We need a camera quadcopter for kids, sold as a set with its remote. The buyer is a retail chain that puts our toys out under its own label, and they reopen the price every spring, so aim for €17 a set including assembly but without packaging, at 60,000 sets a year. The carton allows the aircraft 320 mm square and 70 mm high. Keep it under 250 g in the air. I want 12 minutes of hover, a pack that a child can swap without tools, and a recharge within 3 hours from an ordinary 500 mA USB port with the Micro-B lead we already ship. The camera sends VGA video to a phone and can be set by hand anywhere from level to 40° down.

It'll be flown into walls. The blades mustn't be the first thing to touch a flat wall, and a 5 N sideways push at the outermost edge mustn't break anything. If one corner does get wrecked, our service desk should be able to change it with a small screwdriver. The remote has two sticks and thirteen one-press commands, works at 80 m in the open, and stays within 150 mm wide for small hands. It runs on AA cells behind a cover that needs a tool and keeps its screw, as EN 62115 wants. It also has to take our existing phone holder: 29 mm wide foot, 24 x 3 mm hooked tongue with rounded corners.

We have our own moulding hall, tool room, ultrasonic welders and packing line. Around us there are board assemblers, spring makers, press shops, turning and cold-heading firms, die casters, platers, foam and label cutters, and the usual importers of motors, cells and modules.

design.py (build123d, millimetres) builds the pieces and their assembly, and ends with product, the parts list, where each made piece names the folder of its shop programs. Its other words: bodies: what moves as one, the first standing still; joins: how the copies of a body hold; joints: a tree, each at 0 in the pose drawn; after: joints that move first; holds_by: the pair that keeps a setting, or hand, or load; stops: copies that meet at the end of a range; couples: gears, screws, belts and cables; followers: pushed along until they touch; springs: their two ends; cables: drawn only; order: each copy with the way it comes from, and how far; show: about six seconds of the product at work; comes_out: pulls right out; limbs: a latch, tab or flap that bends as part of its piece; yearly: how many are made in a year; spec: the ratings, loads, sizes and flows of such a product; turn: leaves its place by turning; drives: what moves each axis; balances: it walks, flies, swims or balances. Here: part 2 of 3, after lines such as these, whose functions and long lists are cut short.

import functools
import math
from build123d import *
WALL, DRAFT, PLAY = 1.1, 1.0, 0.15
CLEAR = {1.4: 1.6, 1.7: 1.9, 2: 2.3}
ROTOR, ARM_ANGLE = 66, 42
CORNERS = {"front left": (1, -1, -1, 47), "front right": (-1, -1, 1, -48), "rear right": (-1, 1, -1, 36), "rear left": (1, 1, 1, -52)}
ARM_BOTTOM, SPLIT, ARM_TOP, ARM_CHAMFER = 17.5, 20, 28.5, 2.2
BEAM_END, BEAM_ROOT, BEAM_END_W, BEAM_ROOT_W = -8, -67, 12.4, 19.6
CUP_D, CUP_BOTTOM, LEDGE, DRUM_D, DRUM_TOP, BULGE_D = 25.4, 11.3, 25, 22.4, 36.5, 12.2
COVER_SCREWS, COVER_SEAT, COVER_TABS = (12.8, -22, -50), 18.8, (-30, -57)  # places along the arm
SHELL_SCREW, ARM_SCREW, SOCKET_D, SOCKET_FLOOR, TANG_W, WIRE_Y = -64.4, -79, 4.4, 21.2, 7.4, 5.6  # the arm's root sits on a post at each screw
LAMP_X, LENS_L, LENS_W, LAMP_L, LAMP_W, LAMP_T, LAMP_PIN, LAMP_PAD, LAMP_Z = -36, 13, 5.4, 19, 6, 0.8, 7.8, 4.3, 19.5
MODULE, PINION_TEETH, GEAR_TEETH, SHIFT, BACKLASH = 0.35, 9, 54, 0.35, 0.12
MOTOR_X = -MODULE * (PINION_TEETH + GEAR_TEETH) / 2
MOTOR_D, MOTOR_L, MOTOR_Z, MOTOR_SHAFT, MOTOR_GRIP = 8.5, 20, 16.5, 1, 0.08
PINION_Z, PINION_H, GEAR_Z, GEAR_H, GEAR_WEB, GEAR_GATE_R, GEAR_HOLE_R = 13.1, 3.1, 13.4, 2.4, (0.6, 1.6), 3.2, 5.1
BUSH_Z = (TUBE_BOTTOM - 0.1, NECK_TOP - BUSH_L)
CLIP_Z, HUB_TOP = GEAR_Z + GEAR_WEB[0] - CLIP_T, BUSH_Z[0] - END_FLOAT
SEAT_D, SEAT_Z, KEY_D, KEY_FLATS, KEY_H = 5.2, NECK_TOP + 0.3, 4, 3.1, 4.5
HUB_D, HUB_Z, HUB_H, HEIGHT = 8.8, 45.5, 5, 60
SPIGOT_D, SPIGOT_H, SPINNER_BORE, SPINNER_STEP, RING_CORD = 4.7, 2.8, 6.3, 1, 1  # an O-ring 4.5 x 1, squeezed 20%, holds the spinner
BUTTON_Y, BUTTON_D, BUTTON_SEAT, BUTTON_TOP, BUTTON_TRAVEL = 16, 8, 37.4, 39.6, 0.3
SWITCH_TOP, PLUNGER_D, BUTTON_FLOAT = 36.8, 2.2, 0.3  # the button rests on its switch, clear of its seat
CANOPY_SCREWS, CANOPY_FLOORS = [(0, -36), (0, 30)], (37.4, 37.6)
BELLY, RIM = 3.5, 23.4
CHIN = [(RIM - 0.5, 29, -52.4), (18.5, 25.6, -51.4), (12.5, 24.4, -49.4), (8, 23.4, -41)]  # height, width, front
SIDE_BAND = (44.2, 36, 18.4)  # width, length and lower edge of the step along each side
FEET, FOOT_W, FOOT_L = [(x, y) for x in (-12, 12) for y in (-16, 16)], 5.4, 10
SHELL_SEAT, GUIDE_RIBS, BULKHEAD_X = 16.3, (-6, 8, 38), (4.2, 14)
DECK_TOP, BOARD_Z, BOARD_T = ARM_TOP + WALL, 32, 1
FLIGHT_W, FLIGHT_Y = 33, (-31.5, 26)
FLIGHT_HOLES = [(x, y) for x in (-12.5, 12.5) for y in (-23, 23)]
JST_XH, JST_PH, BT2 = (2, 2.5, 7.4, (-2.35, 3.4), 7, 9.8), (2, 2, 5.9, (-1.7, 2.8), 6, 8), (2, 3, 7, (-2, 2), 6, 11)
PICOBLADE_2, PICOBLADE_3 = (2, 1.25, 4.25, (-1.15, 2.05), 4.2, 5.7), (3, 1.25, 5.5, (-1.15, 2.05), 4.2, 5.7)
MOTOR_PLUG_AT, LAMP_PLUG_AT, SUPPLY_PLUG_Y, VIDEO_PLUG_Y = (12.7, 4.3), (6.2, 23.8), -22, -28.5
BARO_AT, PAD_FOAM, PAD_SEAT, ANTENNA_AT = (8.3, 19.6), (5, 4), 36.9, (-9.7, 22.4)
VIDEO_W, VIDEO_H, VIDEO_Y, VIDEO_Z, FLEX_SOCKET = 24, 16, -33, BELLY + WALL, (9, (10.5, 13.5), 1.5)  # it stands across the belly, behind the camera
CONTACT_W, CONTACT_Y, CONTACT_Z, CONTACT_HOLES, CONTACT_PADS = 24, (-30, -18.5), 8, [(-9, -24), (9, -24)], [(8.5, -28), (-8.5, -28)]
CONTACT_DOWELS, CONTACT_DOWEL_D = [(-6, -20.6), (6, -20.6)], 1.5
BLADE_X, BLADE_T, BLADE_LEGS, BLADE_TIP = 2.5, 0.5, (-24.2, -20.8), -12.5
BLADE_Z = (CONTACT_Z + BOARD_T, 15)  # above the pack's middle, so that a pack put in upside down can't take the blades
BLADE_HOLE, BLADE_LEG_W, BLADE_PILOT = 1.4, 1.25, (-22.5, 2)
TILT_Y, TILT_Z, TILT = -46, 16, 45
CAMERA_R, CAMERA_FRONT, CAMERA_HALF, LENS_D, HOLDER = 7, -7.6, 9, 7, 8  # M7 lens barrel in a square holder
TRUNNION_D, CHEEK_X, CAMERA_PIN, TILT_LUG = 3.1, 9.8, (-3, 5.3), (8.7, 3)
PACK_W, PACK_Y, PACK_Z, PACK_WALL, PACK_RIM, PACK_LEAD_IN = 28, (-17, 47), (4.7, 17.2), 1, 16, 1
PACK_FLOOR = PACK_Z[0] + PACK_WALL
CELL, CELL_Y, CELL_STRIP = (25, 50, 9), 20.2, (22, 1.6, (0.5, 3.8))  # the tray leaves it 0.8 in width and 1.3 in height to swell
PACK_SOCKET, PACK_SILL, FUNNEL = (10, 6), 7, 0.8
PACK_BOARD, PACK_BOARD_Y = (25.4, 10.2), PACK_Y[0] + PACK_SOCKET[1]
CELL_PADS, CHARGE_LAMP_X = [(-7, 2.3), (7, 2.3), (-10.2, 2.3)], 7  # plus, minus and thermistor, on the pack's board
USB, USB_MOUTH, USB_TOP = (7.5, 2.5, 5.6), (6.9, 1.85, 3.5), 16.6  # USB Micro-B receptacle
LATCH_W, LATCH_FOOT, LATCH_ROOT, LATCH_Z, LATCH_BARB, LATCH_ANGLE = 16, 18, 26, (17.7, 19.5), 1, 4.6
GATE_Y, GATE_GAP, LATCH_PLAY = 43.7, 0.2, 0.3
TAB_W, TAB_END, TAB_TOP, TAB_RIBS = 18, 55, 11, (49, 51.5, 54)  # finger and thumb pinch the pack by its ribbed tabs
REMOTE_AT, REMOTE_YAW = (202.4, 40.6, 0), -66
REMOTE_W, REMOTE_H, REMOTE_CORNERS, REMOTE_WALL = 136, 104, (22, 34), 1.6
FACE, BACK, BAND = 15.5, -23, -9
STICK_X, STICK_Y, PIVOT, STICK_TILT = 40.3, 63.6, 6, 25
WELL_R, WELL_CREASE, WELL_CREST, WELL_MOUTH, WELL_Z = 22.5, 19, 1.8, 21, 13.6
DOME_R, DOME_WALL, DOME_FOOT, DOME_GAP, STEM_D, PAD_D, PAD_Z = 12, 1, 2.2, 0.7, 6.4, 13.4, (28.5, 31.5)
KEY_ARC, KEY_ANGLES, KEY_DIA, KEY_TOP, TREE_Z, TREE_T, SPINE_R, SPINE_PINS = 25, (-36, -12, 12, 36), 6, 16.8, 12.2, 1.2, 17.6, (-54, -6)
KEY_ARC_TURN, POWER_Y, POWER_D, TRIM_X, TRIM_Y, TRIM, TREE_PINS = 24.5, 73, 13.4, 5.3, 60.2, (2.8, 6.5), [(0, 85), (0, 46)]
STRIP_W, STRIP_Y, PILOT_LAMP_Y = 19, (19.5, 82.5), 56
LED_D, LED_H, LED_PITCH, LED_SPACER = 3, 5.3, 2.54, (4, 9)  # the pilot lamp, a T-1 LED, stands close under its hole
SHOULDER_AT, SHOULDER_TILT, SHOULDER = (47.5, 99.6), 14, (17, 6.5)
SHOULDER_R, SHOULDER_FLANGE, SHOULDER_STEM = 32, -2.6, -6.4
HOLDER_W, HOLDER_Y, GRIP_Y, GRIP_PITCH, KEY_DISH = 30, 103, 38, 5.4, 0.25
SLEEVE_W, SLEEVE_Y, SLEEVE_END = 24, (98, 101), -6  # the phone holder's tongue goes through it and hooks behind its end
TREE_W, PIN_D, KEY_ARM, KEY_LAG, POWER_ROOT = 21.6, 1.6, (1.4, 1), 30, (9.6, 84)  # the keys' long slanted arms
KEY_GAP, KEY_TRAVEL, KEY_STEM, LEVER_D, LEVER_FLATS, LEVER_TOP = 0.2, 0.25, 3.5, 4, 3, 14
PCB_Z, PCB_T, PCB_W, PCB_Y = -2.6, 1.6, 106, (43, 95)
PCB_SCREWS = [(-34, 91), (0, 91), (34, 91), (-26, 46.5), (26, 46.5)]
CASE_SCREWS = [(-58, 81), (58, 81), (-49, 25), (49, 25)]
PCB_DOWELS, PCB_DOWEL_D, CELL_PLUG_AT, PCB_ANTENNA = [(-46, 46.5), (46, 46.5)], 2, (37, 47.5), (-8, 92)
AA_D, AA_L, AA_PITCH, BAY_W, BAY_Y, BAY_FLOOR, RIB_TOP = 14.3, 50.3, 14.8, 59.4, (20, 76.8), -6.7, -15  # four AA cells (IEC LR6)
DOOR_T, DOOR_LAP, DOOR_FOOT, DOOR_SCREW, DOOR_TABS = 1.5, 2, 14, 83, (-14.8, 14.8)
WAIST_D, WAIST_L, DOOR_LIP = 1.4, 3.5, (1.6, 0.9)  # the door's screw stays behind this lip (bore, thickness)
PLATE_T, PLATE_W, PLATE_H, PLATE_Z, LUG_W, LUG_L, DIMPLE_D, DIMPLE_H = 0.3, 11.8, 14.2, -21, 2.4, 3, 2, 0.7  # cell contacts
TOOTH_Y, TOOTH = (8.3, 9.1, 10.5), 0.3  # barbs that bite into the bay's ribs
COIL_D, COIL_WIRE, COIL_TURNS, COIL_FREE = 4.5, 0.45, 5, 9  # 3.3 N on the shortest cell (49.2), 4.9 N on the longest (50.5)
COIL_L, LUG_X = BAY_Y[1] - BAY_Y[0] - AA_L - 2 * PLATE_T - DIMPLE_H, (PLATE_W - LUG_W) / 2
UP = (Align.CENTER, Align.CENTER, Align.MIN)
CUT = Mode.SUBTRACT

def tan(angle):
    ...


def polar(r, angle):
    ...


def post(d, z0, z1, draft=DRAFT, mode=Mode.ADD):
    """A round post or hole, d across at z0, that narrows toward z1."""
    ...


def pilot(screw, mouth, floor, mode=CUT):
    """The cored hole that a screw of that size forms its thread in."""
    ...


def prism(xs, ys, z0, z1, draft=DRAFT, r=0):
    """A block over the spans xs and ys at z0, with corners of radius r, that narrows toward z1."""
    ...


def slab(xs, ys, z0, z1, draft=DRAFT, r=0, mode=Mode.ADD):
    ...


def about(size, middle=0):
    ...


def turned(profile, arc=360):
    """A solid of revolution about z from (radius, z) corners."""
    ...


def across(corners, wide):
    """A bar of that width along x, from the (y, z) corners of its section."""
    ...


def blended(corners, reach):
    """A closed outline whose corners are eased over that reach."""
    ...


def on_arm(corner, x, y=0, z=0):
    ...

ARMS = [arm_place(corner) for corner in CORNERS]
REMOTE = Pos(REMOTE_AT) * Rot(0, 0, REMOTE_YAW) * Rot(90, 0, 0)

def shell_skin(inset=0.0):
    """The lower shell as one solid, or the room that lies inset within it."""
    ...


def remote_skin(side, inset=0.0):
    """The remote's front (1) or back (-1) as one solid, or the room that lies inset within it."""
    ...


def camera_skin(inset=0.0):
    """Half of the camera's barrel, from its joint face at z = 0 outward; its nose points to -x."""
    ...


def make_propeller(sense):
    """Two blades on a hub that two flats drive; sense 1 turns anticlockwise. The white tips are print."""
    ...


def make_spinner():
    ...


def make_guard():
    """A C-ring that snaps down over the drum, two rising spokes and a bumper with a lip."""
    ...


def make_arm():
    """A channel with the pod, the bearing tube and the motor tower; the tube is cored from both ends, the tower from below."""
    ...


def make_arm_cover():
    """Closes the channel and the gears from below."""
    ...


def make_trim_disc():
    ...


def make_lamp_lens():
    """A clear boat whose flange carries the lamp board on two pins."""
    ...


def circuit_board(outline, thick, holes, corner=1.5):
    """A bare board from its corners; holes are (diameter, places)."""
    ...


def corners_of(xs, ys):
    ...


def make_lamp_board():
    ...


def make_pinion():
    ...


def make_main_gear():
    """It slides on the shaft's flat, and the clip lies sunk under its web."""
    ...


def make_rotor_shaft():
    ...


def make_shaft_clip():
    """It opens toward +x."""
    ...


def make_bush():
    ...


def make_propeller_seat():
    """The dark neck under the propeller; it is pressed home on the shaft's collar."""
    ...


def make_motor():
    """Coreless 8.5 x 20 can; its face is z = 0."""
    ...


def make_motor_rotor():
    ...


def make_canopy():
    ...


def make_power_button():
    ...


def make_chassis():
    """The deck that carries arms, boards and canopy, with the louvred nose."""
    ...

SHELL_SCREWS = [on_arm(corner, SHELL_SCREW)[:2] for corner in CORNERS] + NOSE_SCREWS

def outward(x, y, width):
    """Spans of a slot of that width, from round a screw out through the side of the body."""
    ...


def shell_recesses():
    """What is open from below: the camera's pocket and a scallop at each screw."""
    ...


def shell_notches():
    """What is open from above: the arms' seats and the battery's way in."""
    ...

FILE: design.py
def make_lower_shell():
    with BuildPart(mode=Mode.PRIVATE) as hollow:
        add(shell_skin(WALL))
        with Locations(FEET):
            slab(about(FOOT_W - 1.9), about(FOOT_L - 1.9), BELLY + WALL + 0.2, WALL, 8, 1.2)
        for x, y in SHELL_SCREWS:
            slab(*outward(x, y, 6.7), BELLY, ARM_BOTTOM, 0.6, 3.3, CUT)
        pocket_back = TILT_Y + CAMERA_R + 0.8
        slab(about(2 * CHEEK_X + 2.7), (-62, pocket_back + 1.2), BELLY, TILT_Z - TILT_LUG[1], 0.6, mode=CUT)
        slab(about(2 * CHEEK_X + 2.5), (-62, pocket_back - 0.5), TILT_Z - TILT_LUG[1], RIM + 2, 0.6, mode=CUT)
        for side in (1, -1):
            for y in GUIDE_RIBS:
                slab((side * (PACK_W / 2 + 0.05), side * 25), about(1.1, y), BELLY, PACK_Z[1] - 2, 0.6, mode=CUT)
            # the pack stops at this bulkhead, which keeps the leads out of its way
            slab([side * x for x in BULKHEAD_X], (PACK_Y[0] - 1.3, PACK_Y[0]), 1, PACK_RIM + 0.5, 0.6, mode=CUT)
            # slots for the video board
            slab(about(2.5, side * (VIDEO_W / 2 + 0.05)), about(BOARD_T + 2.4, VIDEO_Y), BELLY, VIDEO_Z + 6, 0.6, mode=CUT)
            slab((side * (VIDEO_W / 2 - 3), side * (VIDEO_W / 2 + 0.2)), about(BOARD_T + 0.25, VIDEO_Y), VIDEO_Z + 6, VIDEO_Z, 0.6)
        with Locations(CONTACT_DOWELS):
            slab(about(1.3), (0, 3), BELLY, CONTACT_Z, 0.6, mode=CUT)
            post(2.4, BELLY, CONTACT_Z, mode=CUT)
            post(CONTACT_DOWEL_D - 0.05, CONTACT_Z, CONTACT_Z + BOARD_T + 0.4, 3, CUT)
        with Locations(CONTACT_HOLES):
            post(3.4, BELLY, CONTACT_Z, mode=CUT)
            pilot(1.4, CONTACT_Z, BELLY + 0.9, Mode.ADD)
    with BuildPart() as part:
        add(shell_skin())
        add(Solid.make_loft([blended([(x, y, z) for x, y in corners_of(about(width), (front, TILT_Y + 8))], 1.5) for z, width, front in CHIN],
                            ruled=True))  # cheeks beside the camera
        slab(about(SIDE_BAND[0]), about(SIDE_BAND[1]), RIM, SIDE_BAND[2], 2)
        with Locations(FEET):
            slab(about(FOOT_W), about(FOOT_L), BELLY, 0, 8, 2.2)
        add([hollow.part, *shell_recesses(), *shell_notches()], mode=CUT)
        with Locations(SHELL_SCREWS):
            post(CLEAR[1.7], SHELL_SEAT, ARM_BOTTOM, 0, CUT)
        with BuildSketch(Plane.YZ):  # bearing slots for the camera
            with BuildLine():
                r = TRUNNION_D / 2 + 0.05
                Polyline((TILT_Y - r, TILT_Z), (TILT_Y - r - 0.15, RIM + 1), (TILT_Y + r + 0.15, RIM + 1), (TILT_Y + r, TILT_Z))
                ThreePointArc((TILT_Y + r, TILT_Z), (TILT_Y, TILT_Z - r), (TILT_Y - r, TILT_Z))
            make_face()
        extrude(amount=CHEEK_X + 1.5, both=True, mode=CUT)
    return part.part


def camera_openings():
    lens = Solid.make_cylinder(LENS_D / 2 + 0.05, 9, Plane((CAMERA_FRONT - 2, 0, 0), z_dir=(1, 0, 0)))
    return [lens, prism((CAMERA_R - 2.5, CAMERA_R + 1), about(1.4), -1, 3.2, 3)]


def make_camera_half():
    """Both halves are alike: each has a pin on one side of the lens and a hole on the other."""
    with BuildPart(mode=Mode.PRIVATE) as hollow:
        add(camera_skin(WALL))
        for side in (1, -1):
            slab((CAMERA_PIN[0] - 1.7, CAMERA_PIN[0] + 1.6), (side * (LENS_D / 2), side * 8), CAMERA_HALF, 0, 0.6, mode=CUT)
        slab(about(1.1, 1), about(16), CAMERA_HALF, HOLDER / 2 + 0.05, mode=CUT)  # bears on the lens holder's side
    with BuildPart() as part:
        add(camera_skin())
        bezel = turned([(0, 0), (LENS_D / 2 + 1.2, 0), (LENS_D / 2 + 0.9, 0.7), (0, 0.7)], 180)
        add(Pos(CAMERA_FRONT + 0.1, 0, 0) * Plane((0, 0, 0), x_dir=(0, -1, 0), z_dir=(-1, 0, 0)).location * bezel)
        add([hollow.part, *camera_openings()], mode=CUT)
        for side in (1, -1):  # lugs that end the tilt
            slab((CAMERA_R - 1, TILT_LUG[0]), (side * (TILT_LUG[1] - 1.6), side * TILT_LUG[1]), 0, 3, 0)
        post(TRUNNION_D, CAMERA_HALF, CHEEK_X + 1.5, 0)
        with Locations(CAMERA_PIN):
            add(turned([(0, 0), (0.65, 0), (0.65, -1.7), (0.45, -2), (0, -2)]))
        with Locations((CAMERA_PIN[0], -CAMERA_PIN[1])):
            post(1.35, 0, 2.8, 0, CUT)
    return part.part


def make_lens_module():
    """VGA sensor with an M7 lens in an 8 mm square holder; it looks along +z."""
    with BuildPart() as part:
        slab(about(HOLDER), about(HOLDER), -3.6, 1.3, 0)
        post(LENS_D, 1.3, -CAMERA_FRONT, 0)
        add(turned([(0, -CAMERA_FRONT - 0.4), (1.2, -CAMERA_FRONT - 0.6), (1.5, -CAMERA_FRONT - 0.9), (2.7, -CAMERA_FRONT), (0, -CAMERA_FRONT)]), mode=CUT)
    return part.part


def make_o_ring(bore):
    with BuildPart() as part:
        Torus((bore + RING_CORD) / 2, RING_CORD / 2)
    return part.part


# ======== Boards of the aircraft
def make_flight_board():
    return circuit_board(corners_of(about(FLIGHT_W), FLIGHT_Y), BOARD_T, [(CLEAR[1.4], FLIGHT_HOLES)])


def make_contact_board():
    legs = [(side * BLADE_X, y) for side in (1, -1) for y in BLADE_LEGS]
    return circuit_board(corners_of(about(CONTACT_W), CONTACT_Y), BOARD_T, [(CLEAR[1.4], CONTACT_HOLES), (CONTACT_DOWEL_D, CONTACT_DOWELS), (BLADE_HOLE, legs)])


def blade_outline():
    """x along the pack's way, y up from the board."""
    high, (a, b), half = BLADE_Z[1] - BLADE_Z[0], BLADE_LEGS, BLADE_LEG_W / 2
    legs = [p for y in (a, b) for p in ((y - half, 0), (y - half, -2), (y + half, -2), (y + half, 0))]
    return [(a - 1.6, high), (a - 1.6, 0), *legs, (BLADE_TIP - 1, 0), (BLADE_TIP, 0.8), (BLADE_TIP, high - 0.8), (BLADE_TIP - 1, high)]


def make_battery_blade():
    with BuildPart() as part:
        with BuildSketch() as flat:
            Polygon(*blade_outline(), align=None)
            fillet(flat.vertices(), BLADE_T / 2)
            with Locations(BLADE_PILOT):
                Circle(BLADE_HOLE / 2, mode=CUT)
        extrude(amount=BLADE_T)
    return part.part


def make_plug(kind):
    """A header with its plug, hanging from z = 0 under a row of pins along y; the rib is its key."""
    _, _, long, (a, b), header, high = kind
    with BuildPart() as part:
        slab((a, b), about(long), 0, -header, 0)
        slab((a + 0.45, b - 0.45), about(long - 0.3), -header, -high, 0)
        slab((a, a + 0.45), about(long / 3), -header, -high, 0)
    return part.part


def make_switch(size, high):
    """The case of a tactile switch."""
    with BuildPart() as part:
        slab(about(size), about(size), 0, high, 0, 0.8)
        post(PLUNGER_D + 0.1, high, high - 1.3, 0, CUT)
    return part.part


def make_switch_plunger():
    with BuildPart() as part:
        post(PLUNGER_D, SWITCH_TOP, BOARD_Z + BOARD_T + 1.5 + BUTTON_TRAVEL, 0)
    return part.part


def make_barometer():
    with BuildPart() as part:
        slab(about(2), about(2.5), 0, 1, 0)
    return part.part


def make_barometer_pad():
    with BuildPart() as part:
        slab(about(PAD_FOAM[0]), about(PAD_FOAM[0]), 0, PAD_FOAM[1], 0, 1)
    return part.part


def make_video_board():
    """Bought Wi-Fi video module: chip, radio and printed aerial above; below, the flex socket and the root of its three-wire lead."""
    wide, ys, high = FLEX_SOCKET
    with BuildPart() as part:
        add(circuit_board(corners_of(about(VIDEO_W), (0, VIDEO_H)), BOARD_T, [], 0.5))
        slab((-7, 0), (3, 10), BOARD_T, BOARD_T + 0.9, 0)
        slab((2.5, 6.5), (3, 7), BOARD_T, BOARD_T + 0.8, 0)
        slab((2, 7), (9, 13), BOARD_T, BOARD_T + 1.2, 0)
        slab(about(wide), ys, 0, -high, 0)
        slab((-9.5, -5.5), ys, 0, -high, 0)
    return part.part


# ======== Battery pack
def make_battery_tray():
    low, high, (nose, tail) = PACK_Z[0], PACK_RIM, PACK_Y
    with BuildPart() as part:
        slab(about(PACK_W), PACK_Y, high, low, 0.6, 1.5)
        slab(about(TAB_W), (tail - 5, TAB_END), high, low, 0.6, 2)
        slab(about(PACK_W - 2 * PACK_WALL), (nose + PACK_WALL, tail - PACK_WALL), high, PACK_FLOOR, 0.6, 0.5, CUT)
        add(across([(nose + 0.5, PACK_FLOOR), (nose + 1.7, PACK_FLOOR), (nose + 0.5, PACK_FLOOR + 1.2)], PACK_W - 2 * PACK_WALL))
        add(across([(nose, low), (nose + PACK_LEAD_IN + 0.1, low), (nose, low + PACK_LEAD_IN + 0.1)], PACK_W), mode=CUT)
        add(tray_notches(), mode=CUT)
        for side in (1, -1):  # the board bears on these ribs when the blades go in
            slab((side * (PACK_BOARD[0] / 2 - 1.1), side * (PACK_W / 2 - 0.5)), about(1.1, PACK_BOARD_Y + BOARD_T + 0.55), low + 0.5, high - 1, 0.6)
        for y in TAB_RIBS:
            slab(about(TAB_W - 4), about(1.1, y - 0.3), low, low - 0.8, 10)
    return part.part


def tray_notches():
    """The socket's notch, and the room over and within the finger tab."""
    top, tail = PACK_Z[1], PACK_Y[1]
    return [prism(about(PACK_SOCKET[0] + 0.3), about(3, PACK_Y[0]), top, PACK_SILL, 0.6),
            prism(about(TAB_W + 2), (tail, TAB_END + 2), top, TAB_TOP, 0.6),
            prism(about(TAB_W - 2 * PACK_WALL), (tail + 0.1, TAB_END - PACK_WALL), TAB_TOP, PACK_FLOOR, 0.6, 0.5)]


def make_battery_lid():
    low, top, (nose, tail), (under, over), catch = PACK_RIM, PACK_Z[1], PACK_Y, LATCH_Z, GATE_Y - LATCH_PLAY
    barb, usb_y = over + GATE_GAP + LATCH_BARB, PACK_BOARD_Y + BOARD_T + USB[1] / 2
    with BuildPart() as part:
        slab(about(PACK_W), PACK_Y, low, top, r=1.5)
        chamfer(part.edges().group_by(Axis.Z)[-1], 0.25)
        for side in (1, -1):  # lips that find the tray, over the pouch's round edges
            slab((side * (PACK_W / 2 - PACK_WALL - 0.1), side * (PACK_W / 2 - PACK_WALL - 1)), (nose + 1.5, tail - 1.5), low, low - 0.5, 3)
        slab(about(PACK_W), about(BOARD_T + 1.4, PACK_BOARD_Y + BOARD_T / 2), low, low - 1, 0, mode=CUT)
        slab(about(LATCH_W + 2.4), (LATCH_ROOT, tail + 1), low, top, 0, 0.5, CUT)
        add(across([(LATCH_FOOT, top), (LATCH_ROOT, top), (LATCH_ROOT, over), (LATCH_ROOT - 3, over)], LATCH_W))
        add(across([(LATCH_FOOT + 1, low), (LATCH_ROOT, low), (LATCH_ROOT, under), (LATCH_ROOT - 3, under)], LATCH_W - 2.4), mode=CUT)
        slab(about(LATCH_W), (LATCH_ROOT - 3, TAB_END), under, over, 0, 2)
        add(across([(catch - 4, over), (catch, over), (catch, barb), (catch - 0.6, barb)], LATCH_W))
        for y in TAB_RIBS:
            slab(about(LATCH_W - 4), about(1.2, y), over, over + (1.4 if y == TAB_RIBS[-1] else 0.7), 10)
        slab(about(USB[0] + 0.5), about(USB[1] + 0.5, usb_y), low, top, 0, 0.5, CUT)
        slab(about(USB[0] + 2), about(1.1, usb_y + USB[1] / 2 + 0.8), low, USB_TOP - USB[2] - 1.2, 0.6)  # keeps the pouch off the charge socket
        with Locations((-CHARGE_LAMP_X, usb_y - 0.5)):
            post(1.2, low, top, 0, CUT)
    return part.part


def make_cell():
    """Pouch cell with its protection strip at the front."""
    wide, thick, zs = CELL_STRIP
    with BuildPart() as part:
        Box(*CELL, align=UP)
        fillet(part.edges().filter_by(Axis.Y), 1.5)
        slab(about(wide), (-CELL[1] / 2 - thick, -CELL[1] / 2), *zs, 0)
    return part.part


def make_pack_socket():
    """Funnels lead the two blades to its contacts; the flanges lie behind the tray's wall."""
    face, high = PACK_Y[0] + 0.1, BLADE_Z[1] - BLADE_Z[0]
    with BuildPart() as part:
        slab(about(PACK_SOCKET[0]), (face, PACK_BOARD_Y), PACK_SILL, PACK_RIM, 0)
        slab(about(PACK_SOCKET[0] + 3), (PACK_Y[0] + PACK_WALL + 0.15, PACK_Y[0] + 2.5), PACK_SILL, PACK_RIM, 0)
        for side in (1, -1):
            slab(about(BLADE_T + 0.04, side * BLADE_X), (PACK_Y[0], BLADE_TIP + 0.5), BLADE_Z[0] - 0.3, BLADE_Z[1] + 0.3, 0, mode=CUT)
            funnel = prism(about(BLADE_T + 2 * FUNNEL, side * BLADE_X), about(high + 2 * FUNNEL, sum(BLADE_Z) / 2), -face, -face - FUNNEL / tan(30), 30)
            add(Plane.XZ.location * funnel, mode=CUT)
    return part.part


def make_pack_board():
    """It stands behind the socket, with y up from the tray's floor."""
    return circuit_board(corners_of(about(PACK_BOARD[0]), (0, PACK_BOARD[1])), BOARD_T, [], 0.5)


def make_charge_socket():
    """In the frame of the pack's board; its mouth is up."""
    (wide, thick, long), top = USB, USB_TOP - PACK_FLOOR
    with BuildPart() as part:
        slab(about(wide), (top - long, top), BOARD_T, BOARD_T + thick, 0)
        slab(about(USB_MOUTH[0]), (top - USB_MOUTH[2], top), *about(USB_MOUTH[1], BOARD_T + thick / 2), 0, mode=CUT)
        slab(about(5), (top - long, top - 0.8), BOARD_T + 1.3, BOARD_T + 1.9, 0)
    return part.part


def make_screw(d, length, waisted=False):
    """Thread-forming pan head screw with a cross recess."""
    r, head = d / 2, 0.95 * d
    neck = [(r, -WAIST_L), (WAIST_D / 2, -WAIST_L), (WAIST_D / 2, 0)] if waisted else [(r, 0)]
    with BuildPart() as part:
        add(turned([(0, -length), (0.1 * d, -length), (r, 0.8 * d - length), *neck, (head, 0), (head, 0.48 * d), (0.65 * d, 0.83 * d), (0, 0.83 * d)]))
        with PolarLocations(0, 2, 0, 180):
            slab(about(d), about(0.25 * d), 0.83 * d, 0.35 * d, 5, mode=CUT)
    return part.part


# ======== Remote
STICKS = [(-STICK_X, STICK_Y), (STICK_X, STICK_Y)]
KEY_ARCS = [Location((-STICK_X, STICK_Y, 0), (0, 0, KEY_ARC_TURN)), Location((STICK_X, STICK_Y, 0), (0, 0, 180 - KEY_ARC_TURN))]
ARC_KEYS = [tuple((arc * Pos(*polar(KEY_ARC, angle))).position)[:2] for arc in KEY_ARCS for angle in KEY_ANGLES]
CENTRE_KEYS = [(0, POWER_Y), (-TRIM_X, TRIM_Y), (TRIM_X, TRIM_Y)]
ARC_ARMS = [(polar(SPINE_R, angle - KEY_LAG), polar(KEY_ARC, angle)) for angle in KEY_ANGLES]
CENTRE_ARMS = list(zip([POWER_ROOT, (-TRIM_X, TREE_PINS[1][1] + 1), (TRIM_X, TREE_PINS[1][1] + 1)], CENTRE_KEYS))
KEY_PINS = [tuple((arc * Pos(*polar(SPINE_R, angle))).position)[:2] for arc in KEY_ARCS for angle in SPINE_PINS] + TREE_PINS
SHOULDERS = [Pos(side * SHOULDER_AT[0], SHOULDER_AT[1]) * Rot(0, 0, -side * SHOULDER_TILT) * Rot(-90, 0, 0) for side in (-1, 1)]
AA_X, AA_Y, AA_Z = [(k - 1.5) * AA_PITCH for k in range(4)], sum(BAY_Y) / 2, BAY_FLOOR - AA_D / 2
PCB_TOP = PCB_Z + PCB_T


def shoulder_holes():
    return [place * prism(about(SHOULDER[0] + 0.4), about(SHOULDER[1] + 0.4), -4.5, 2, 0, SHOULDER[1] / 2) for place in SHOULDERS]


def face_holes():
    """Openings for sticks, keys and the pilot lamp."""
    low, high = TREE_Z - 0.5, FACE + 3
    rounds = [(p, KEY_DIA + 0.4) for p in ARC_KEYS] + [((0, POWER_Y), POWER_D + 0.4), ((0, PILOT_LAMP_Y), 1.8)]
    return [*(prism(about(WELL_MOUTH, x), about(WELL_MOUTH, y), low, high, 0, 7) for x, y in STICKS),
            *(Solid.make_cylinder(d / 2, high - low, Plane((*p, low))) for p, d in rounds),
            *(prism(about(TRIM[0] + 0.4, x), about(TRIM[1] + 0.4, y), low, high, 0, 1.5) for x, y in CENTRE_KEYS[1:])]


def make_remote_front():
    crest, roof = FACE + WELL_CREST, FACE - REMOTE_WALL
    with BuildPart(mode=Mode.PRIVATE) as hollow:
        add(remote_skin(1, REMOTE_WALL))
        with Locations(STICKS):
            add(turned([(0, roof - 1), (WELL_R - 2, roof - 1), (WELL_R - 4.2, crest - 1.9), (0, crest - 1.9)]))
            add(turned([(0, WELL_Z - 1.4), (13.5, WELL_Z - 1.4), (16.9, crest - 1.6), (0, crest - 1.6)]), mode=CUT)
        with Locations(KEY_PINS):
            post(2.8, FACE + 1, TREE_Z + TREE_T, mode=CUT)
            post(PIN_D, TREE_Z + TREE_T, TREE_Z - 0.8, 0, CUT)
        with Locations(PCB_SCREWS + CASE_SCREWS):
            post(4.6, FACE, 0, 0.6, CUT)
        with Locations(PCB_DOWELS):
            post(3.1, FACE + 1, 0, 0.6, CUT)
    with BuildPart() as part:
        add(remote_skin(1))
        with BuildSketch(Plane.XZ, mode=Mode.PRIVATE) as collar:
            with BuildLine():
                Spline((WELL_R + 1.5, FACE - 2.5), (WELL_R - 1.2, FACE + 0.2), (WELL_R - 3.6, crest - 0.25), (WELL_R - 6, crest), tangents=[(-1, 1.6), (-1, 0)])
                Polyline((WELL_R - 6, crest), (0, crest), (0, FACE - 5), (WELL_R + 2.3, FACE - 5), (WELL_R + 1.5, FACE - 2.5))
            make_face()
        with Locations(STICKS):
            add(Solid.revolve(collar.sketch.face(), 360, Axis.Z))
            add(turned([(0, WELL_Z - 1.4), (13, WELL_Z - 1.4), (13, FACE), (0, FACE)]))
            add(turned([(0, WELL_Z), (12.6, WELL_Z), (15.2, crest - 0.3), (16, crest + 0.05), (0, crest + 0.05)]), mode=CUT)
            add(turned([(WELL_CREASE, crest), (WELL_CREASE + 0.5, crest - 1), (WELL_CREASE + 2, crest - 1.1), (WELL_CREASE + 2, crest)]), mode=CUT)
        add([hollow.part, *face_holes(), *shoulder_holes()], mode=CUT)
        with Locations([(x, y, PIVOT) for x, y in STICKS]):  # running room for the domes
            Sphere(DOME_R + DOME_GAP, mode=CUT)
        with BuildSketch(Plane.XY.offset(FACE)):  # the centre strip's groove and grip pattern
            with Locations((0, sum(STRIP_Y) / 2)):
                RectangleRounded(STRIP_W + 1, STRIP_Y[1] - STRIP_Y[0] + 1, 8.5)
                RectangleRounded(STRIP_W - 1, STRIP_Y[1] - STRIP_Y[0] - 1, 7.5, mode=CUT)
            with Locations((0, GRIP_Y)):
                for columns, rows in ((3, 4), (2, 5)):
                    with GridLocations(GRIP_PITCH, GRIP_PITCH, columns, rows):
                        Rectangle(1.9, 1.9, rotation=45)
        extrude(amount=-0.35, mode=CUT)
        with Locations(CASE_SCREWS):
            post(4.2, 0, -1.5)  # spigots that find the back
        with Locations(PCB_SCREWS):
            post(4.2, 0, PCB_TOP)
        with Locations(PCB_DOWELS):  # dowels that set the sticks in their wells
            post(2.75, 0, PCB_TOP)
            post(PCB_DOWEL_D - 0.08, PCB_TOP, PCB_Z, 0)
            post(PCB_DOWEL_D - 0.08, PCB_Z, PCB_Z - 0.6, 30)
        with Locations(CASE_SCREWS + PCB_SCREWS):
            pilot(2, -1.5, 12)
    return part.part


def bay_room(grow=0.0):
    """The cells' bay, open to the back."""
    lean = (BAY_FLOOR - BACK + 1) * tan(0.6)
    return prism(about(BAY_W + 2 * (grow + lean)), (BAY_Y[0] - grow - lean, BAY_Y[1] + grow + lean), BACK - 1, BAY_FLOOR + grow, 0.6, 0.6 + grow)


def door_plate(grow, z0, z1):
    with BuildPart(mode=Mode.PRIVATE) as plate:
        slab(about(BAY_W + 2 * (DOOR_LAP + grow)), (DOOR_FOOT - grow, BAY_Y[1] + DOOR_LAP + grow), z0, z1, 2, 2.5 + grow)
        slab(about(10 + 2 * grow), (BAY_Y[1] - 5, DOOR_SCREW + 4.5 + grow), z0, z1, 2, 4 + grow)
    return plate.part


def door_windows():
    return [prism(about(6.4, x), (DOOR_FOOT - 2.8, DOOR_FOOT + 4.3), BACK + REMOTE_WALL + 2.6, BACK + DOOR_T, 0) for x in DOOR_TABS]


def make_remote_back():
    floor = BACK + DOOR_T
    with BuildPart(mode=Mode.PRIVATE) as hollow:
        add(remote_skin(-1, REMOTE_WALL))
        add([bay_room(1.5), door_plate(1.6, BACK, floor + 1.5)], mode=CUT)
        with Locations(CASE_SCREWS):
            post(7.8, BACK, 0, 0.6, CUT)
        with Locations((0, DOOR_SCREW)):
            post(4.6, BACK, floor + 7.5, mode=CUT)
        slab(about(HOLDER_W + 3), (HOLDER_Y - 1.6, REMOTE_H + 2), BACK, 0, 0.6, mode=CUT)
        slab(about(SLEEVE_W + 3.4), (SLEEVE_Y[0] - 1.6, REMOTE_H + 2), BACK, SLEEVE_END, 0.6, mode=CUT)
    with BuildPart() as part:
        add(remote_skin(-1))
        add([hollow.part, bay_room(), door_plate(0.2, BACK - 0.1, floor), *door_windows(), *shoulder_holes()], mode=CUT)
        slab(about(HOLDER_W), (HOLDER_Y - 0.2, REMOTE_H + 3), BACK, -3, 0.6, mode=CUT)  # the phone holder's foot lies in this notch
        slab(about(SLEEVE_W + 0.4), (SLEEVE_Y[0] - 0.2, SLEEVE_Y[1] + 0.2), BACK, SLEEVE_END, 0.6, 0.6, CUT)
        for y, way, places in ((BAY_Y[0], 1, (-2, -1, 1, 2)), (BAY_Y[1], -1, (-2, 0, 2))):  # T ribs that hold the contacts
            for x in (k * AA_PITCH for k in places):
                slab(about(2.6, x), (y - way * 0.6, y + way * 1.2), BAY_FLOOR + 0.5, RIB_TOP, 0.6)
                slab((max(x - 2.3, -BAY_W / 2 - 0.6), min(x + 2.3, BAY_W / 2 + 0.6)), (y + way * 0.55, y + way * 1.65), BAY_FLOOR + 0.5, RIB_TOP, 0.6)
        for k in (-1, 0, 1):  # ribs between the cells
            slab(about(1.6, k * AA_PITCH), about(30, AA_Y), BAY_FLOOR + 0.5, BAY_FLOOR - 4, 0.6)
        for x in AA_X[::3]:  # the terminals' solder lugs pass the floor
            slab(about(LUG_W + 0.6, x - LUG_X), (BAY_Y[0], BAY_Y[0] + 1), BAY_FLOOR, BAY_FLOOR + 1.6, 0, mode=CUT)
        with Locations(CASE_SCREWS):
            post(5, BACK - 1, -3, 0.6, CUT)
            post(CLEAR[2], -3, 0, 0, CUT)
            post(4.4, 0, -1.5, mode=CUT)
        with Locations((0, DOOR_SCREW)):
            pilot(2, floor, floor + 7.5)
    return part.part


def make_battery_door():
    top = BACK + DOOR_T
    with BuildPart() as part:
        add(door_plate(0, BACK, top))
        for y in (AA_Y - 14, AA_Y + 14):  # ribs that keep the cells down
            slab(about(BAY_W - 4), about(1.1, y), top, AA_Z - AA_D / 2 - 0.25)
        for x in DOOR_TABS:  # tabs that hook under the back's wall
            slab(about(6, x), (DOOR_FOOT + 0.1, DOOR_FOOT + 1.5), top - 0.2, top + 1.6, 0)
            slab(about(6, x), (DOOR_FOOT - 1.8, DOOR_FOOT + 1.5), top + 0.2, top + 1.6, 0)
        with Locations((0, DOOR_SCREW)):
            post(DOOR_LIP[0], BACK, top, 0, CUT)
            post(CLEAR[2], BACK + DOOR_LIP[1], top, 0, CUT)
    return part.part


def lever_end(z0, z1, more=0.0, draft=0):
    """A length of the stick unit's lever, round with two flats, or the socket for it."""
    with BuildPart(mode=Mode.PRIVATE) as end:
        post(LEVER_D + more, z0, z1, draft)
        slab(about(8), about(LEVER_FLATS + more), z0, z1, draft, mode=Mode.INTERSECT)
    return end.part


def make_stick_cap():
    """Dome, stem and thumb pad; the origin is the stick's pivot."""
    low, top = PAD_Z[0] - PIVOT, PAD_Z[1] - PIVOT
    on = lambda r, z: (math.sqrt(r * r - z * z), z)
    at = lambda r, x: (x, math.sqrt(r * r - x * x))
    inner = DOME_R - DOME_WALL
    with BuildPart() as part:
        with BuildSketch(Plane.XZ):
            with BuildLine():
                ThreePointArc(on(DOME_R, DOME_FOOT), polar(DOME_R, 45), at(DOME_R, STEM_D / 2))
                Polyline(at(DOME_R, STEM_D / 2), (STEM_D / 2 - 0.2, low - 1.6), (PAD_D / 2 - 0.6, low + 0.4), (PAD_D / 2, low + 1.2),
                         (PAD_D / 2 - 0.3, top - 0.4), (PAD_D / 2 - 2, top - 0.4), (1.7, top - 1), (1.5, low - 0.8),
                         (0, low - 0.8), (0, low - 2.4), (1.2, low - 2.4), (1.3, LEVER_TOP), (1.3, 8), (3.2, 8), at(inner, 3.3))
                ThreePointArc(at(inner, 3.3), polar(inner, 45), on(inner, DOME_FOOT))
                ThreePointArc(on(inner, DOME_FOOT), on(DOME_R - DOME_WALL / 2, DOME_FOOT - 0.4), on(DOME_R, DOME_FOOT))
            make_face()
        revolve(axis=Axis.Z)
        add([lever_end(8, LEVER_TOP - 2.8, 0.15, 1.2), lever_end(LEVER_TOP - 2.8, LEVER_TOP, -0.04)], mode=CUT)  # the front's well shuts the dome in
        with PolarLocations(PAD_D / 2 - 1.15, 12):  # studs for the thumb
            post(1.4, top - 0.5, top, 20)
    return part.part


def key_stud(d):
    """A round, dished key."""
    post(d, TREE_Z, KEY_TOP - 0.4, 0.6)
    post(d - 0.1, KEY_TOP - 0.4, KEY_TOP, 45)
    post(0.7 * d, KEY_TOP, KEY_TOP - KEY_DISH, 75, CUT)


def key_arm(root, key):
    """The thin arm that a key springs on."""
    run = Vector(key) - Vector(root)
    with Locations(Location(root, math.degrees(math.atan2(run.Y, run.X)))):
        slab((0, run.length), about(KEY_ARM[0]), TREE_Z, TREE_Z + KEY_ARM[1], 0)


def make_key_arc():
    """Four keys on thin arms round a stick's axis."""
    start, reach = KEY_ANGLES[0] - KEY_LAG - 5, KEY_ANGLES[-1] - KEY_ANGLES[0] + 10
    with BuildPart() as part:
        add(turned([(SPINE_R - 1.2, TREE_Z), (SPINE_R + 1.2, TREE_Z), (SPINE_R + 1.2, TREE_Z + TREE_T), (SPINE_R - 1.2, TREE_Z + TREE_T)], reach).rotate(Axis.Z, start))
        for root, key in ARC_ARMS:
            key_arm(root, key)
            with Locations(key):
                key_stud(KEY_DIA)
                post(2.6, TREE_Z, KEY_TOP - 1.4, mode=CUT)
        with Locations([polar(SPINE_R, angle) for angle in SPINE_PINS]):
            post(3.8, TREE_Z, TREE_Z + TREE_T, 0)
            post(PIN_D + 0.05, TREE_Z, TREE_Z + TREE_T, 0, CUT)
    return part.part


def make_centre_keys():
    """The power key and the two trim keys on arms within one frame."""
    (_, top), (_, bottom), deck = *TREE_PINS, TREE_Z + TREE_T
    with BuildPart() as part:
        slab(about(TREE_W), (bottom - 2, top + 2), TREE_Z, deck, 0, 2.5)
        slab(about(TREE_W - 3.6), (bottom + 2, top - 2), TREE_Z, deck, 0, 1, CUT)
        for root, key in CENTRE_ARMS:
            key_arm(root, key)
        with Locations((0, POWER_Y)):
            key_stud(POWER_D)
            post(POWER_D - 2.6, TREE_Z, KEY_TOP - 1.3, mode=CUT)
            post(2.2, KEY_TOP - 1, TREE_Z)
        for x, y in CENTRE_KEYS[1:]:
            slab(about(TRIM[0], x), about(TRIM[1], y), TREE_Z, KEY_TOP - 0.3, 0.6, 1.3)
        with Locations(TREE_PINS):
            post(PIN_D + 0.05, TREE_Z, deck, 0, CUT)
    return part.part


def make_shoulder_key():
    """z points out of the remote's edge."""
    (long, wide), flange = SHOULDER, SHOULDER_FLANGE
    with BuildPart() as part:
        slab(about(long), about(wide), flange - 1, 1, 0.6, wide / 2 - 0.1)
        with Locations((0, 0, 0.9 - SHOULDER_R)):
            Cylinder(SHOULDER_R, 2 * wide, rotation=(90, 0, 0), mode=Mode.INTERSECT)
        slab(about(long - 2), about(wide + 2), flange - 1, flange, 0, 1)
        slab(about(long - 3.4), about(wide - 2.4), flange - 1, -1.3, 1, 1.5, CUT)
        post(2, -1, SHOULDER_STEM)
    return part.part


def contact_outline(cells, lug=0.0):
    """The flat of a contact for so many cells, with a barb on each edge, and where its dimples stand."""
    edge, (a, b, c) = ((cells - 1) * AA_PITCH + PLATE_W) / 2, TOOTH_Y
    side = [(edge, 0), (edge, a - 0.3), (edge + TOOTH, a), (edge + TOOTH, b), (edge, c)]
    end = [(edge, PLATE_H + lug), (edge - LUG_W, PLATE_H + lug), (edge - LUG_W, PLATE_H)] if lug else [(edge, PLATE_H)]
    return [*side, *end, (-edge, PLATE_H), *((-x, y) for x, y in side[::-1])], [((k - (cells - 1) / 2) * AA_PITCH, AA_Z - PLATE_Z) for k in range(cells)]


def make_cell_contact(cells, lug=0.0):
    """A dimple meets a cell's plus pole, or centres the spring for its minus pole."""
    outline, dimples = contact_outline(cells, lug)
    with BuildPart() as part:
        with BuildSketch():
            Polygon(*outline, align=None)
        extrude(amount=PLATE_T)
        with Locations(dimples):
            post(DIMPLE_D + 2 * DIMPLE_H, PLATE_T, PLATE_T + DIMPLE_H, 45)
            post(DIMPLE_D + 2 * DIMPLE_H, 0, DIMPLE_H, 45, CUT)
    return part.part


def make_cell_spring():
    with BuildPart() as part:
        post(COIL_D, 0, COIL_L, 0)
        post(COIL_D - 2 * COIL_WIRE, 0, COIL_L, 0, CUT)
    return part.part


def remote_board_outline():
    w, (low, high) = PCB_W / 2, PCB_Y
    return [(-w, low), (w, low), (w, high - 6), (w - 16, high), (16 - w, high), (-w, high - 6)]


def make_remote_board():
    return circuit_board(remote_board_outline(), PCB_T, [(CLEAR[2], PCB_SCREWS), (PCB_DOWEL_D, PCB_DOWELS)], 2)

def make_stick_base():
    """Bought gimbal with two potentiometers; the origin is its pivot."""
    floor = PCB_TOP - PIVOT
    with BuildPart() as part:
        slab(about(13), about(13), floor, 3, 0, 1)
        with PolarLocations(0, 2, 0, 180):
            add(Solid.make_cylinder(4.4, 2.5, Plane((6.5, 0, 0), z_dir=(1, 0, 0))))
            slab((6.5, 9), about(8.8), floor, 0, 0)
        slab(about(11), about(11), -5.5, 5, 0, mode=CUT)
        Cylinder(1.02, 13, rotation=(0, 90, 0), mode=CUT)
    return part.part


def make_stick_yoke():
    with BuildPart() as part:
        Box(10.8, 7, 3.6)
        Cylinder(1, 12.8, rotation=(0, 90, 0))
        Box(7.4, 4.1, 3.6, mode=CUT)
        Cylinder(0.77, 7, rotation=(90, 0, 0), mode=CUT)
    return part.part


def make_stick_lever():
    with BuildPart() as part:
        Cylinder(2, 4, rotation=(90, 0, 0))
        Cylinder(0.75, 6.8, rotation=(90, 0, 0))
        add(lever_end(0, LEVER_TOP))
    return part.part


def make_key_switch():
    """6 x 6 x 13 tactile switch."""
    with BuildPart() as part:
        slab(about(6), about(6), 0, 3.5, 0, 0.3)
        post(KEY_STEM + 0.1, 3.5, 1.5, 0, CUT)
    return part.part


def make_key_plunger():
    with BuildPart() as part:
        post(KEY_STEM, 1.5 + BUTTON_TRAVEL, TREE_Z - KEY_GAP - PCB_TOP, 0)
    return part.part


def make_shoulder_switch():
    """Side-push tactile switch, in the frame of its key."""
    with BuildPart() as part:
        slab(about(6), (-PCB_TOP, -PCB_TOP - 3.5), SHOULDER_STEM - 4.7, SHOULDER_STEM - 1.2, 0)
        slab(about(2.7), about(1.7, -0.7), SHOULDER_STEM - 3 - BUTTON_TRAVEL, SHOULDER_STEM, 0, mode=CUT)
    return part.part


def make_shoulder_plunger():
    with BuildPart() as part:
        slab(about(2.6), about(1.6, -0.7), SHOULDER_STEM - 3, SHOULDER_STEM, 0)
    return part.part


def make_pilot_lamp():
    """A leaded LED on its spacer."""
    d, high = LED_SPACER
    with BuildPart() as part:
        post(LED_D, high, high + LED_H, 0)
        fillet(part.edges().sort_by(Axis.Z)[-1], LED_D / 2 - 0.1)
        post(d, 0, high, 0)
    return part.part


def make_aa_cell():
    r = AA_D / 2
    with BuildPart() as part:
        add(turned([(0, 0), (r - 0.4, 0), (r, 0.5), (r, AA_L - 1.7), (r - 0.4, AA_L - 1.2), (2.55, AA_L - 1.2), (2.55, AA_L), (0, AA_L)]))
    return part.part


# ======== Assembly
FLIP = Rot(180, 0, 0)
ROTORS = [Location((sx * ROTOR, sy * ROTOR, 0), (0, 0, angle)) for sx, sy, _, angle in CORNERS.values()]
SENSES = [sense for _, _, sense, _ in CORNERS.values()]
GEARS = [place * Rot(0, 0, 180 / GEAR_TEETH) for place in ARMS]
MOTOR_PLUGS = [Location((sx * MOTOR_PLUG_AT[0], sy * MOTOR_PLUG_AT[1], BOARD_Z), (0, 0, 90 - 90 * sx)) for sx, sy, _, _ in CORNERS.values()]
LAMP_PLUGS = [Location((sx * LAMP_PLUG_AT[0], sy * LAMP_PLUG_AT[1], BOARD_Z), (0, 0, -90 * sy)) for sx, sy, _, _ in CORNERS.values()]
SUPPLY_PLUG, VIDEO_PLUG, CELL_PLUG = (Location(at, (0, 0, 90)) for at in ((0, SUPPLY_PLUG_Y, BOARD_Z), (0, VIDEO_PLUG_Y, BOARD_Z), (*CELL_PLUG_AT, PCB_Z)))
ON_PACK_BOARD = Plane((0, PACK_BOARD_Y, PACK_FLOOR), x_dir=(-1, 0, 0), z_dir=(0, 1, 0)).location
GIMBALS = [REMOTE * Pos(x, y, PIVOT) for x, y in STICKS]
CAMERA, BOARD_TOP = Pos(0, TILT_Y, TILT_Z), BOARD_Z + BOARD_T


def contact_place(x, end):
    """A cell contact against the lower (0) or the upper (1) wall of the bay."""
    way = 1 - 2 * end
    return REMOTE * Plane((x, BAY_Y[end], PLATE_Z), x_dir=(-way, 0, 0), z_dir=(0, way, 0)).location


def pole(place, kind, k, out=0.0):
    """Where lead k leaves that plug, or a point so far out from there; lead 0 is plus."""
    count, pitch, *_, high = kind
    return tuple((place * Pos(0, (k - (count - 1) / 2) * pitch, -high - out)).position)


COIL_SEATS = [contact_place(x, k % 2) * Pos(0, AA_Z - PLATE_Z, PLATE_T) for k, x in enumerate(AA_X)]

if __name__ == "__main__":
    arm, cover, guard, disc, spinner, seat = make_arm(), make_arm_cover(), make_guard(), make_trim_disc(), make_spinner(), make_propeller_seat()
    motor, motor_rotor, pinion, gear, shaft, bush = make_motor(), make_motor_rotor(), make_pinion(), make_main_gear(), make_rotor_shaft(), make_bush()
    propeller_a, propeller_b, lens, lamp, clip = make_propeller(-1), make_propeller(1), make_lamp_lens(), make_lamp_board(), make_shaft_clip()
    camera_half, o_ring, blade, motor_plug, lamp_plug = make_camera_half(), make_o_ring(3), make_battery_blade(), make_plug(JST_XH), make_plug(PICOBLADE_2)
    small, short, long, board_screw, case_screw = make_screw(1.4, 4), make_screw(1.7, 6), make_screw(1.7, 10), make_screw(2, 6), make_screw(2, 8)
    cap, key_arc, shoulder_key, stick_base, stick_yoke, stick_lever = make_stick_cap(), make_key_arc(), make_shoulder_key(), make_stick_base(), make_stick_yoke(), make_stick_lever()
    key_switch, shoulder_switch, aa_cell, bridge, terminal = make_key_switch(), make_shoulder_switch(), make_aa_cell(), make_cell_contact(2), make_cell_contact(1, LUG_L)
    key_plunger, shoulder_plunger, spinner_ring, propeller_screw, coil = make_key_plunger(), make_shoulder_plunger(), make_o_ring(4.5), make_screw(1.4, 5), make_cell_spring()
    assembly = Compound(children=[
        make_chassis(),  # Chassis-1
        make_canopy(),  # Canopy-1
        make_lower_shell(),  # Lower shell-1
        Pos(0, BUTTON_Y) * make_power_button(),  # Power button-1
        *[place * arm for place in ARMS],  # Arm
        *[place * cover for place in ARMS],  # Arm cover
        *[place * guard for place in ARMS],  # Guard
        *[place * Pos(0, 0, DRUM_TOP) * disc for place in ARMS],  # Trim disc
        *[place * Pos(0, 0, z) * bush for z in BUSH_Z for place in ARMS],  # Bush
        *[place * Pos(MOTOR_X, 0, MOTOR_Z) * motor for place in ARMS],  # Motor
        *[place * Pos(MOTOR_X, 0, MOTOR_Z) * motor_rotor for place in ARMS],  # Motor rotor
        *[place * Pos(MOTOR_X, 0, PINION_Z) * pinion for place in ARMS],  # Pinion
        *[place * Pos(0, 0, GEAR_Z) * gear for place in GEARS],  # Main gear
        *[place * shaft for place in GEARS],  # Rotor shaft
        *[place * Pos(0, 0, CLIP_Z) * clip for place in GEARS],  # Shaft clip
        *[place * seat for place in ROTORS],  # Propeller seat
        *[place * propeller_a for place, sense in zip(ROTORS, SENSES) if sense < 0],  # Propeller A
        *[place * propeller_b for place, sense in zip(ROTORS, SENSES) if sense > 0],  # Propeller B
        *[place * Pos(0, 0, HUB_Z + KEY_H + 1.2) * propeller_screw for place in ROTORS],  # Propeller screw
        *[place * Pos(0, 0, HUB_Z + HUB_H + SPINNER_STEP + RING_CORD / 2) * spinner_ring for place in ROTORS],  # Spinner ring
        *[place * spinner for place in ROTORS],  # Spinner
        *[place * Pos(LAMP_X, 0) * lens for place in ARMS],  # Lamp lens
        *[place * Pos(LAMP_X, 0, LAMP_Z + LAMP_T) * FLIP * lamp for place in ARMS],  # Lamp board
        *[place * Pos(x, 0, COVER_SEAT) * FLIP * small for place in ARMS for x in COVER_SCREWS],  # Cover screw
        *[place * Pos(ARM_SCREW, 0, SPLIT) * FLIP * short for place in ARMS],  # Arm screw
        *[Pos(x, y, ARM_TOP) * FLIP * short for x, y in CANOPY_SCREWS],  # Canopy screw
        *[Pos(x, y, SHELL_SEAT) * FLIP * long for x, y in SHELL_SCREWS],  # Shell screw
        Pos(0, 0, BOARD_Z) * make_flight_board(),  # Flight board-1
        *[place * motor_plug for place in MOTOR_PLUGS],  # Arm plug
        *[place * lamp_plug for place in LAMP_PLUGS],  # Lamp plug
        SUPPLY_PLUG * make_plug(BT2),  # Supply plug-1
        VIDEO_PLUG * make_plug(PICOBLADE_3),  # Video plug-1
        Pos(0, BUTTON_Y, BOARD_TOP) * make_switch(4.5, 2.8),  # Power switch-1
        Pos(0, BUTTON_Y) * make_switch_plunger(),  # Power switch plunger-1
        Pos(*BARO_AT, BOARD_TOP) * make_barometer(),  # Barometer-1
        Pos(*BARO_AT, PAD_SEAT - PAD_FOAM[1]) * make_barometer_pad(),  # Barometer pad-1
        Pos(0, VIDEO_Y + BOARD_T / 2, VIDEO_Z) * Plane.XZ.location * make_video_board(),  # Video board-1
        Pos(0, 0, CONTACT_Z) * make_contact_board(),  # Contact board-1
        *[Pos(side * BLADE_X - BLADE_T / 2, 0, BLADE_Z[0]) * Plane.YZ.location * blade for side in (1, -1)],  # Battery blade
        *[Pos(x, y, z + BOARD_T) * small for z, holes in ((BOARD_Z, FLIGHT_HOLES), (CONTACT_Z, CONTACT_HOLES)) for x, y in holes],  # Board screw
        *[CAMERA * Rot(0, angle, 0) * Plane.YZ.location * camera_half for angle in (0, 180)],  # Camera half
        CAMERA * Rot(90, 0, 0) * make_lens_module(),  # Lens module-1
        *[CAMERA * Pos(side * (CAMERA_HALF + CHEEK_X) / 2, 0) * Rot(0, 90, 0) * o_ring for side in (1, -1)],  # Friction ring
        make_battery_tray(),  # Battery tray-1
        make_battery_lid(),  # Battery lid-1
        Pos(0, CELL_Y, PACK_FLOOR) * make_cell(),  # Flight cell-1
        make_pack_socket(),  # Pack socket-1
        ON_PACK_BOARD * make_pack_board(),  # Pack board-1
        ON_PACK_BOARD * make_charge_socket(),  # Charge socket-1
        REMOTE * make_remote_front(),  # Remote front-1
        REMOTE * make_remote_back(),  # Remote back-1
        REMOTE * make_battery_door(),  # Battery door-1
        REMOTE * Pos(0, 0, PCB_Z) * make_remote_board(),  # Remote board-1
        REMOTE * CELL_PLUG * make_plug(JST_PH),  # Cell plug-1
        REMOTE * Pos(0, PILOT_LAMP_Y, PCB_TOP) * make_pilot_lamp(),  # Pilot lamp-1
        REMOTE * make_centre_keys(),  # Centre keys-1
        *[REMOTE * place * key_arc for place in KEY_ARCS],  # Key arc
        *[REMOTE * place * shoulder_key for place in SHOULDERS],  # Shoulder key
        *[REMOTE * place * shoulder_switch for place in SHOULDERS],  # Shoulder switch
        *[REMOTE * place * shoulder_plunger for place in SHOULDERS],  # Shoulder plunger
        *[REMOTE * Pos(x, y, PCB_TOP) * key_switch for x, y in ARC_KEYS + CENTRE_KEYS],  # Key switch
        *[REMOTE * Pos(x, y, PCB_TOP) * key_plunger for x, y in ARC_KEYS + CENTRE_KEYS],  # Key plunger
        *[place * stick_base for place in GIMBALS],  # Stick unit
        *[place * stick_yoke for place in GIMBALS],  # Stick yoke
        *[place * stick_lever for place in GIMBALS],  # Stick lever
        *[place * cap for place in GIMBALS],  # Stick cap
        *[contact_place(x, end) * bridge for x, end in ((-AA_PITCH, 1), (0, 0), (AA_PITCH, 1))],  # Cell bridge
        *[contact_place(x, 0) * terminal for x in AA_X[::3]],  # Cell terminal
        *[place * coil for place in COIL_SEATS],  # Cell spring
        *[place * Pos(0, 0, COIL_L) * aa_cell for place in COIL_SEATS],  # AA cell
        *[REMOTE * Pos(x, y, PCB_Z) * FLIP * board_screw for x, y in PCB_SCREWS],  # Remote board screw
        *[REMOTE * Pos(x, y, -3) * FLIP * case_screw for x, y in CASE_SCREWS],  # Remote case screw
        REMOTE * Pos(0, DOOR_SCREW, BACK) * FLIP * make_screw(2, 8, waisted=True),  # Door screw-1
    ])


# ======== The product
def copies(name, last, first=1):
    return [f"{name}-{k}" for k in range(first, last + 1)]


def on_remote(x, y, z):
    return tuple((REMOTE * Pos(x, y, z)).position)


def remote_way(x, y, z):
    return tuple(Vector(on_remote(x, y, z)) - Vector(REMOTE_AT))


def made(name, material, finish, **more):
    return {name: {"folder": name.lower().replace(" ", "_"), "material": material, "finish": finish, **more}}


def put(what, way=None, travel=30):
    step = {"put": [what] if isinstance(what, str) else what}
    return {**step, "from": way, "travel": travel} if way else step


def wire(d, colour, points, bodies=()):
    """A lead through these points; those that bodies doesn't name lie on the frame."""
    points = [Vector(p) for p in points]
    runs = [(b - a).normalized() for a, b in zip(points, points[1:])]
    ways = [runs[0], *((a + b).normalized() for a, b in zip(runs, runs[1:])), runs[-1]]
    return {"d": d, "finish": f"{colour} plastic", "through": [[bodies[k] if k < len(bodies) else "frame", tuple(p), tuple(way)]
                                                               for k, (p, way) in enumerate(zip(points, ways))]}


def arm_wires(corner, motor_plug, lamp_plug):
    """The motor pair goes down the tower's duct and out by one notch in the root, the lamp pair by the other, each to its own plug."""
    sx, sy, sense, _ = CORNERS[corner]
    side, back, duct, leads = -sx * sy, MOTOR_Z + MOTOR_L, MOTOR_X - MOTOR_D / 2 - 0.7, []
    for k, colour in enumerate(("red", "blue") if sense < 0 else ("white", "black")):
        y, run, lane = side * (k - 0.5), side * (3 + 0.9 * k), side * (WIRE_Y + k - 0.5)
        path = [(MOTOR_X - 0.5, y, back), (MOTOR_X - 2.3, y, back + 0.9), (duct + 0.7, y, back + 0.5), (duct, y, back - 1.5), (duct, y, back - 5), (duct, y, ARM_TOP - 2),
                (duct - 1.3, y, 24), (COVER_SCREWS[1], run, 23), (COVER_SCREWS[2], run, 23), *((BEAM_ROOT + x, lane, SPLIT + 1.6 - 0.9 * k) for x in (5, -1))]
        x, y, z = end = pole(motor_plug, JST_XH, k)
        leads.append(wire(0.8, colour, [*(on_arm(corner, *p) for p in path), (x + sx * 2.6, y + sy * 3.4, z - 2.5 - k), (x + sx * 0.5, y + sy * 0.6, z - 1.8 - 0.6 * k), (x, y, z - 0.3), end]))
    for k, colour in enumerate(("yellow", "green")):
        x, lane = LAMP_X + LAMP_PAD * (1 - 2 * k), -side * (WIRE_Y + 0.5 - k)
        path = [(x, 0, LAMP_Z + LAMP_T), (x, 0, 21.3), (x - 2.5, lane * 0.55, 24.8 - 0.9 * k), (COVER_SCREWS[2], lane * 0.9, 24), *((BEAM_ROOT + u, lane, SPLIT + 2.1 - 0.9 * k) for u in (5, -1))]
        x, y, z = end = pole(lamp_plug, PICOBLADE_2, k)
        leads.append(wire(0.7, colour, [*(on_arm(corner, *p) for p in path), (x + sx * 1.2, y - sy * (0.4 - k), z - 3 - k), (x, y, z - 1), end]))
    return leads


def supply_wire(k, colour):
    """From the contact board to its plug, with a coil of slack beside the blades that lets the belly be lifted 60 mm."""
    (x, y), side = CONTACT_PADS[k], 1 - 2 * k
    (cx, cy), r, (low, high), angles = SUPPLY_COIL
    coil = [(side * (cx + polar(r, a)[0]), cy + polar(r, a)[1], low + (high - low) * i / (len(angles) - 1)) for i, a in enumerate(angles)]
    rise = [(side * 5.6, cy + r - 0.7, high + 0.5), (side * 2.3, SUPPLY_PLUG_Y + 0.3, high + 2.3)]
    return wire(1.45, colour, [(x, y, CONTACT_Z + BOARD_T), (x + side * 0.8, y, low - 1.7), *coil, *rise, pole(SUPPLY_PLUG, BT2, k, 0.3), pole(SUPPLY_PLUG, BT2, k)])


def video_wire(k, colour):
    """From the video board to its plug, with two turns of slack under the deck."""
    (reach, middle), r, (low, high) = VIDEO_COIL[0], VIDEO_COIL[1] - 0.75 * k, VIDEO_COIL[2]
    turns = [(side * reach + polar(r, a)[0], middle + polar(r, a)[1]) for side in (-1, 1, -1, 1) for a in range(90 - 90 * (side + 1), 271 - 90 * (side + 1), 45)][2:]
    root, (x, y, z) = (-reach - r, VIDEO_Y + BOARD_T + 0.3, VIDEO_Z + FLEX_SOCKET[1][1]), pole(VIDEO_PLUG, PICOBLADE_3, k)
    coil = [(u, v, low + (high - low) * i / len(turns)) for i, (u, v) in enumerate(turns)]
    return wire(0.7, colour, [root, (*root[:2], root[2] + 2.5), *coil, (x + 0.8, y - 0.9, high - 0.2), (x, y, z - 0.3), (x, y, z)])


def cell_wire(k, colour):
    """From a terminal's lug to the plug on the remote's board, with a loop of slack that lets the back be laid aside."""
    x, plug = AA_X[::3][1 - k] - LUG_X, REMOTE * CELL_PLUG
    lug = [(x, BAY_Y[0] + PLATE_T, PLATE_Z + PLATE_H + LUG_L - 0.4), (x + 1, BAY_Y[0] + 4, -3), (x + 5, BAY_Y[0] + 9 + k, -1.5)]
    return wire(1, colour, [*(on_remote(*p) for p in (*lug, *((u - 1.2 * k, v + 1.2 * k, w) for u, v, w in CELL_LOOP))), pole(plug, JST_PH, k, 1.5), pole(plug, JST_PH, k)])
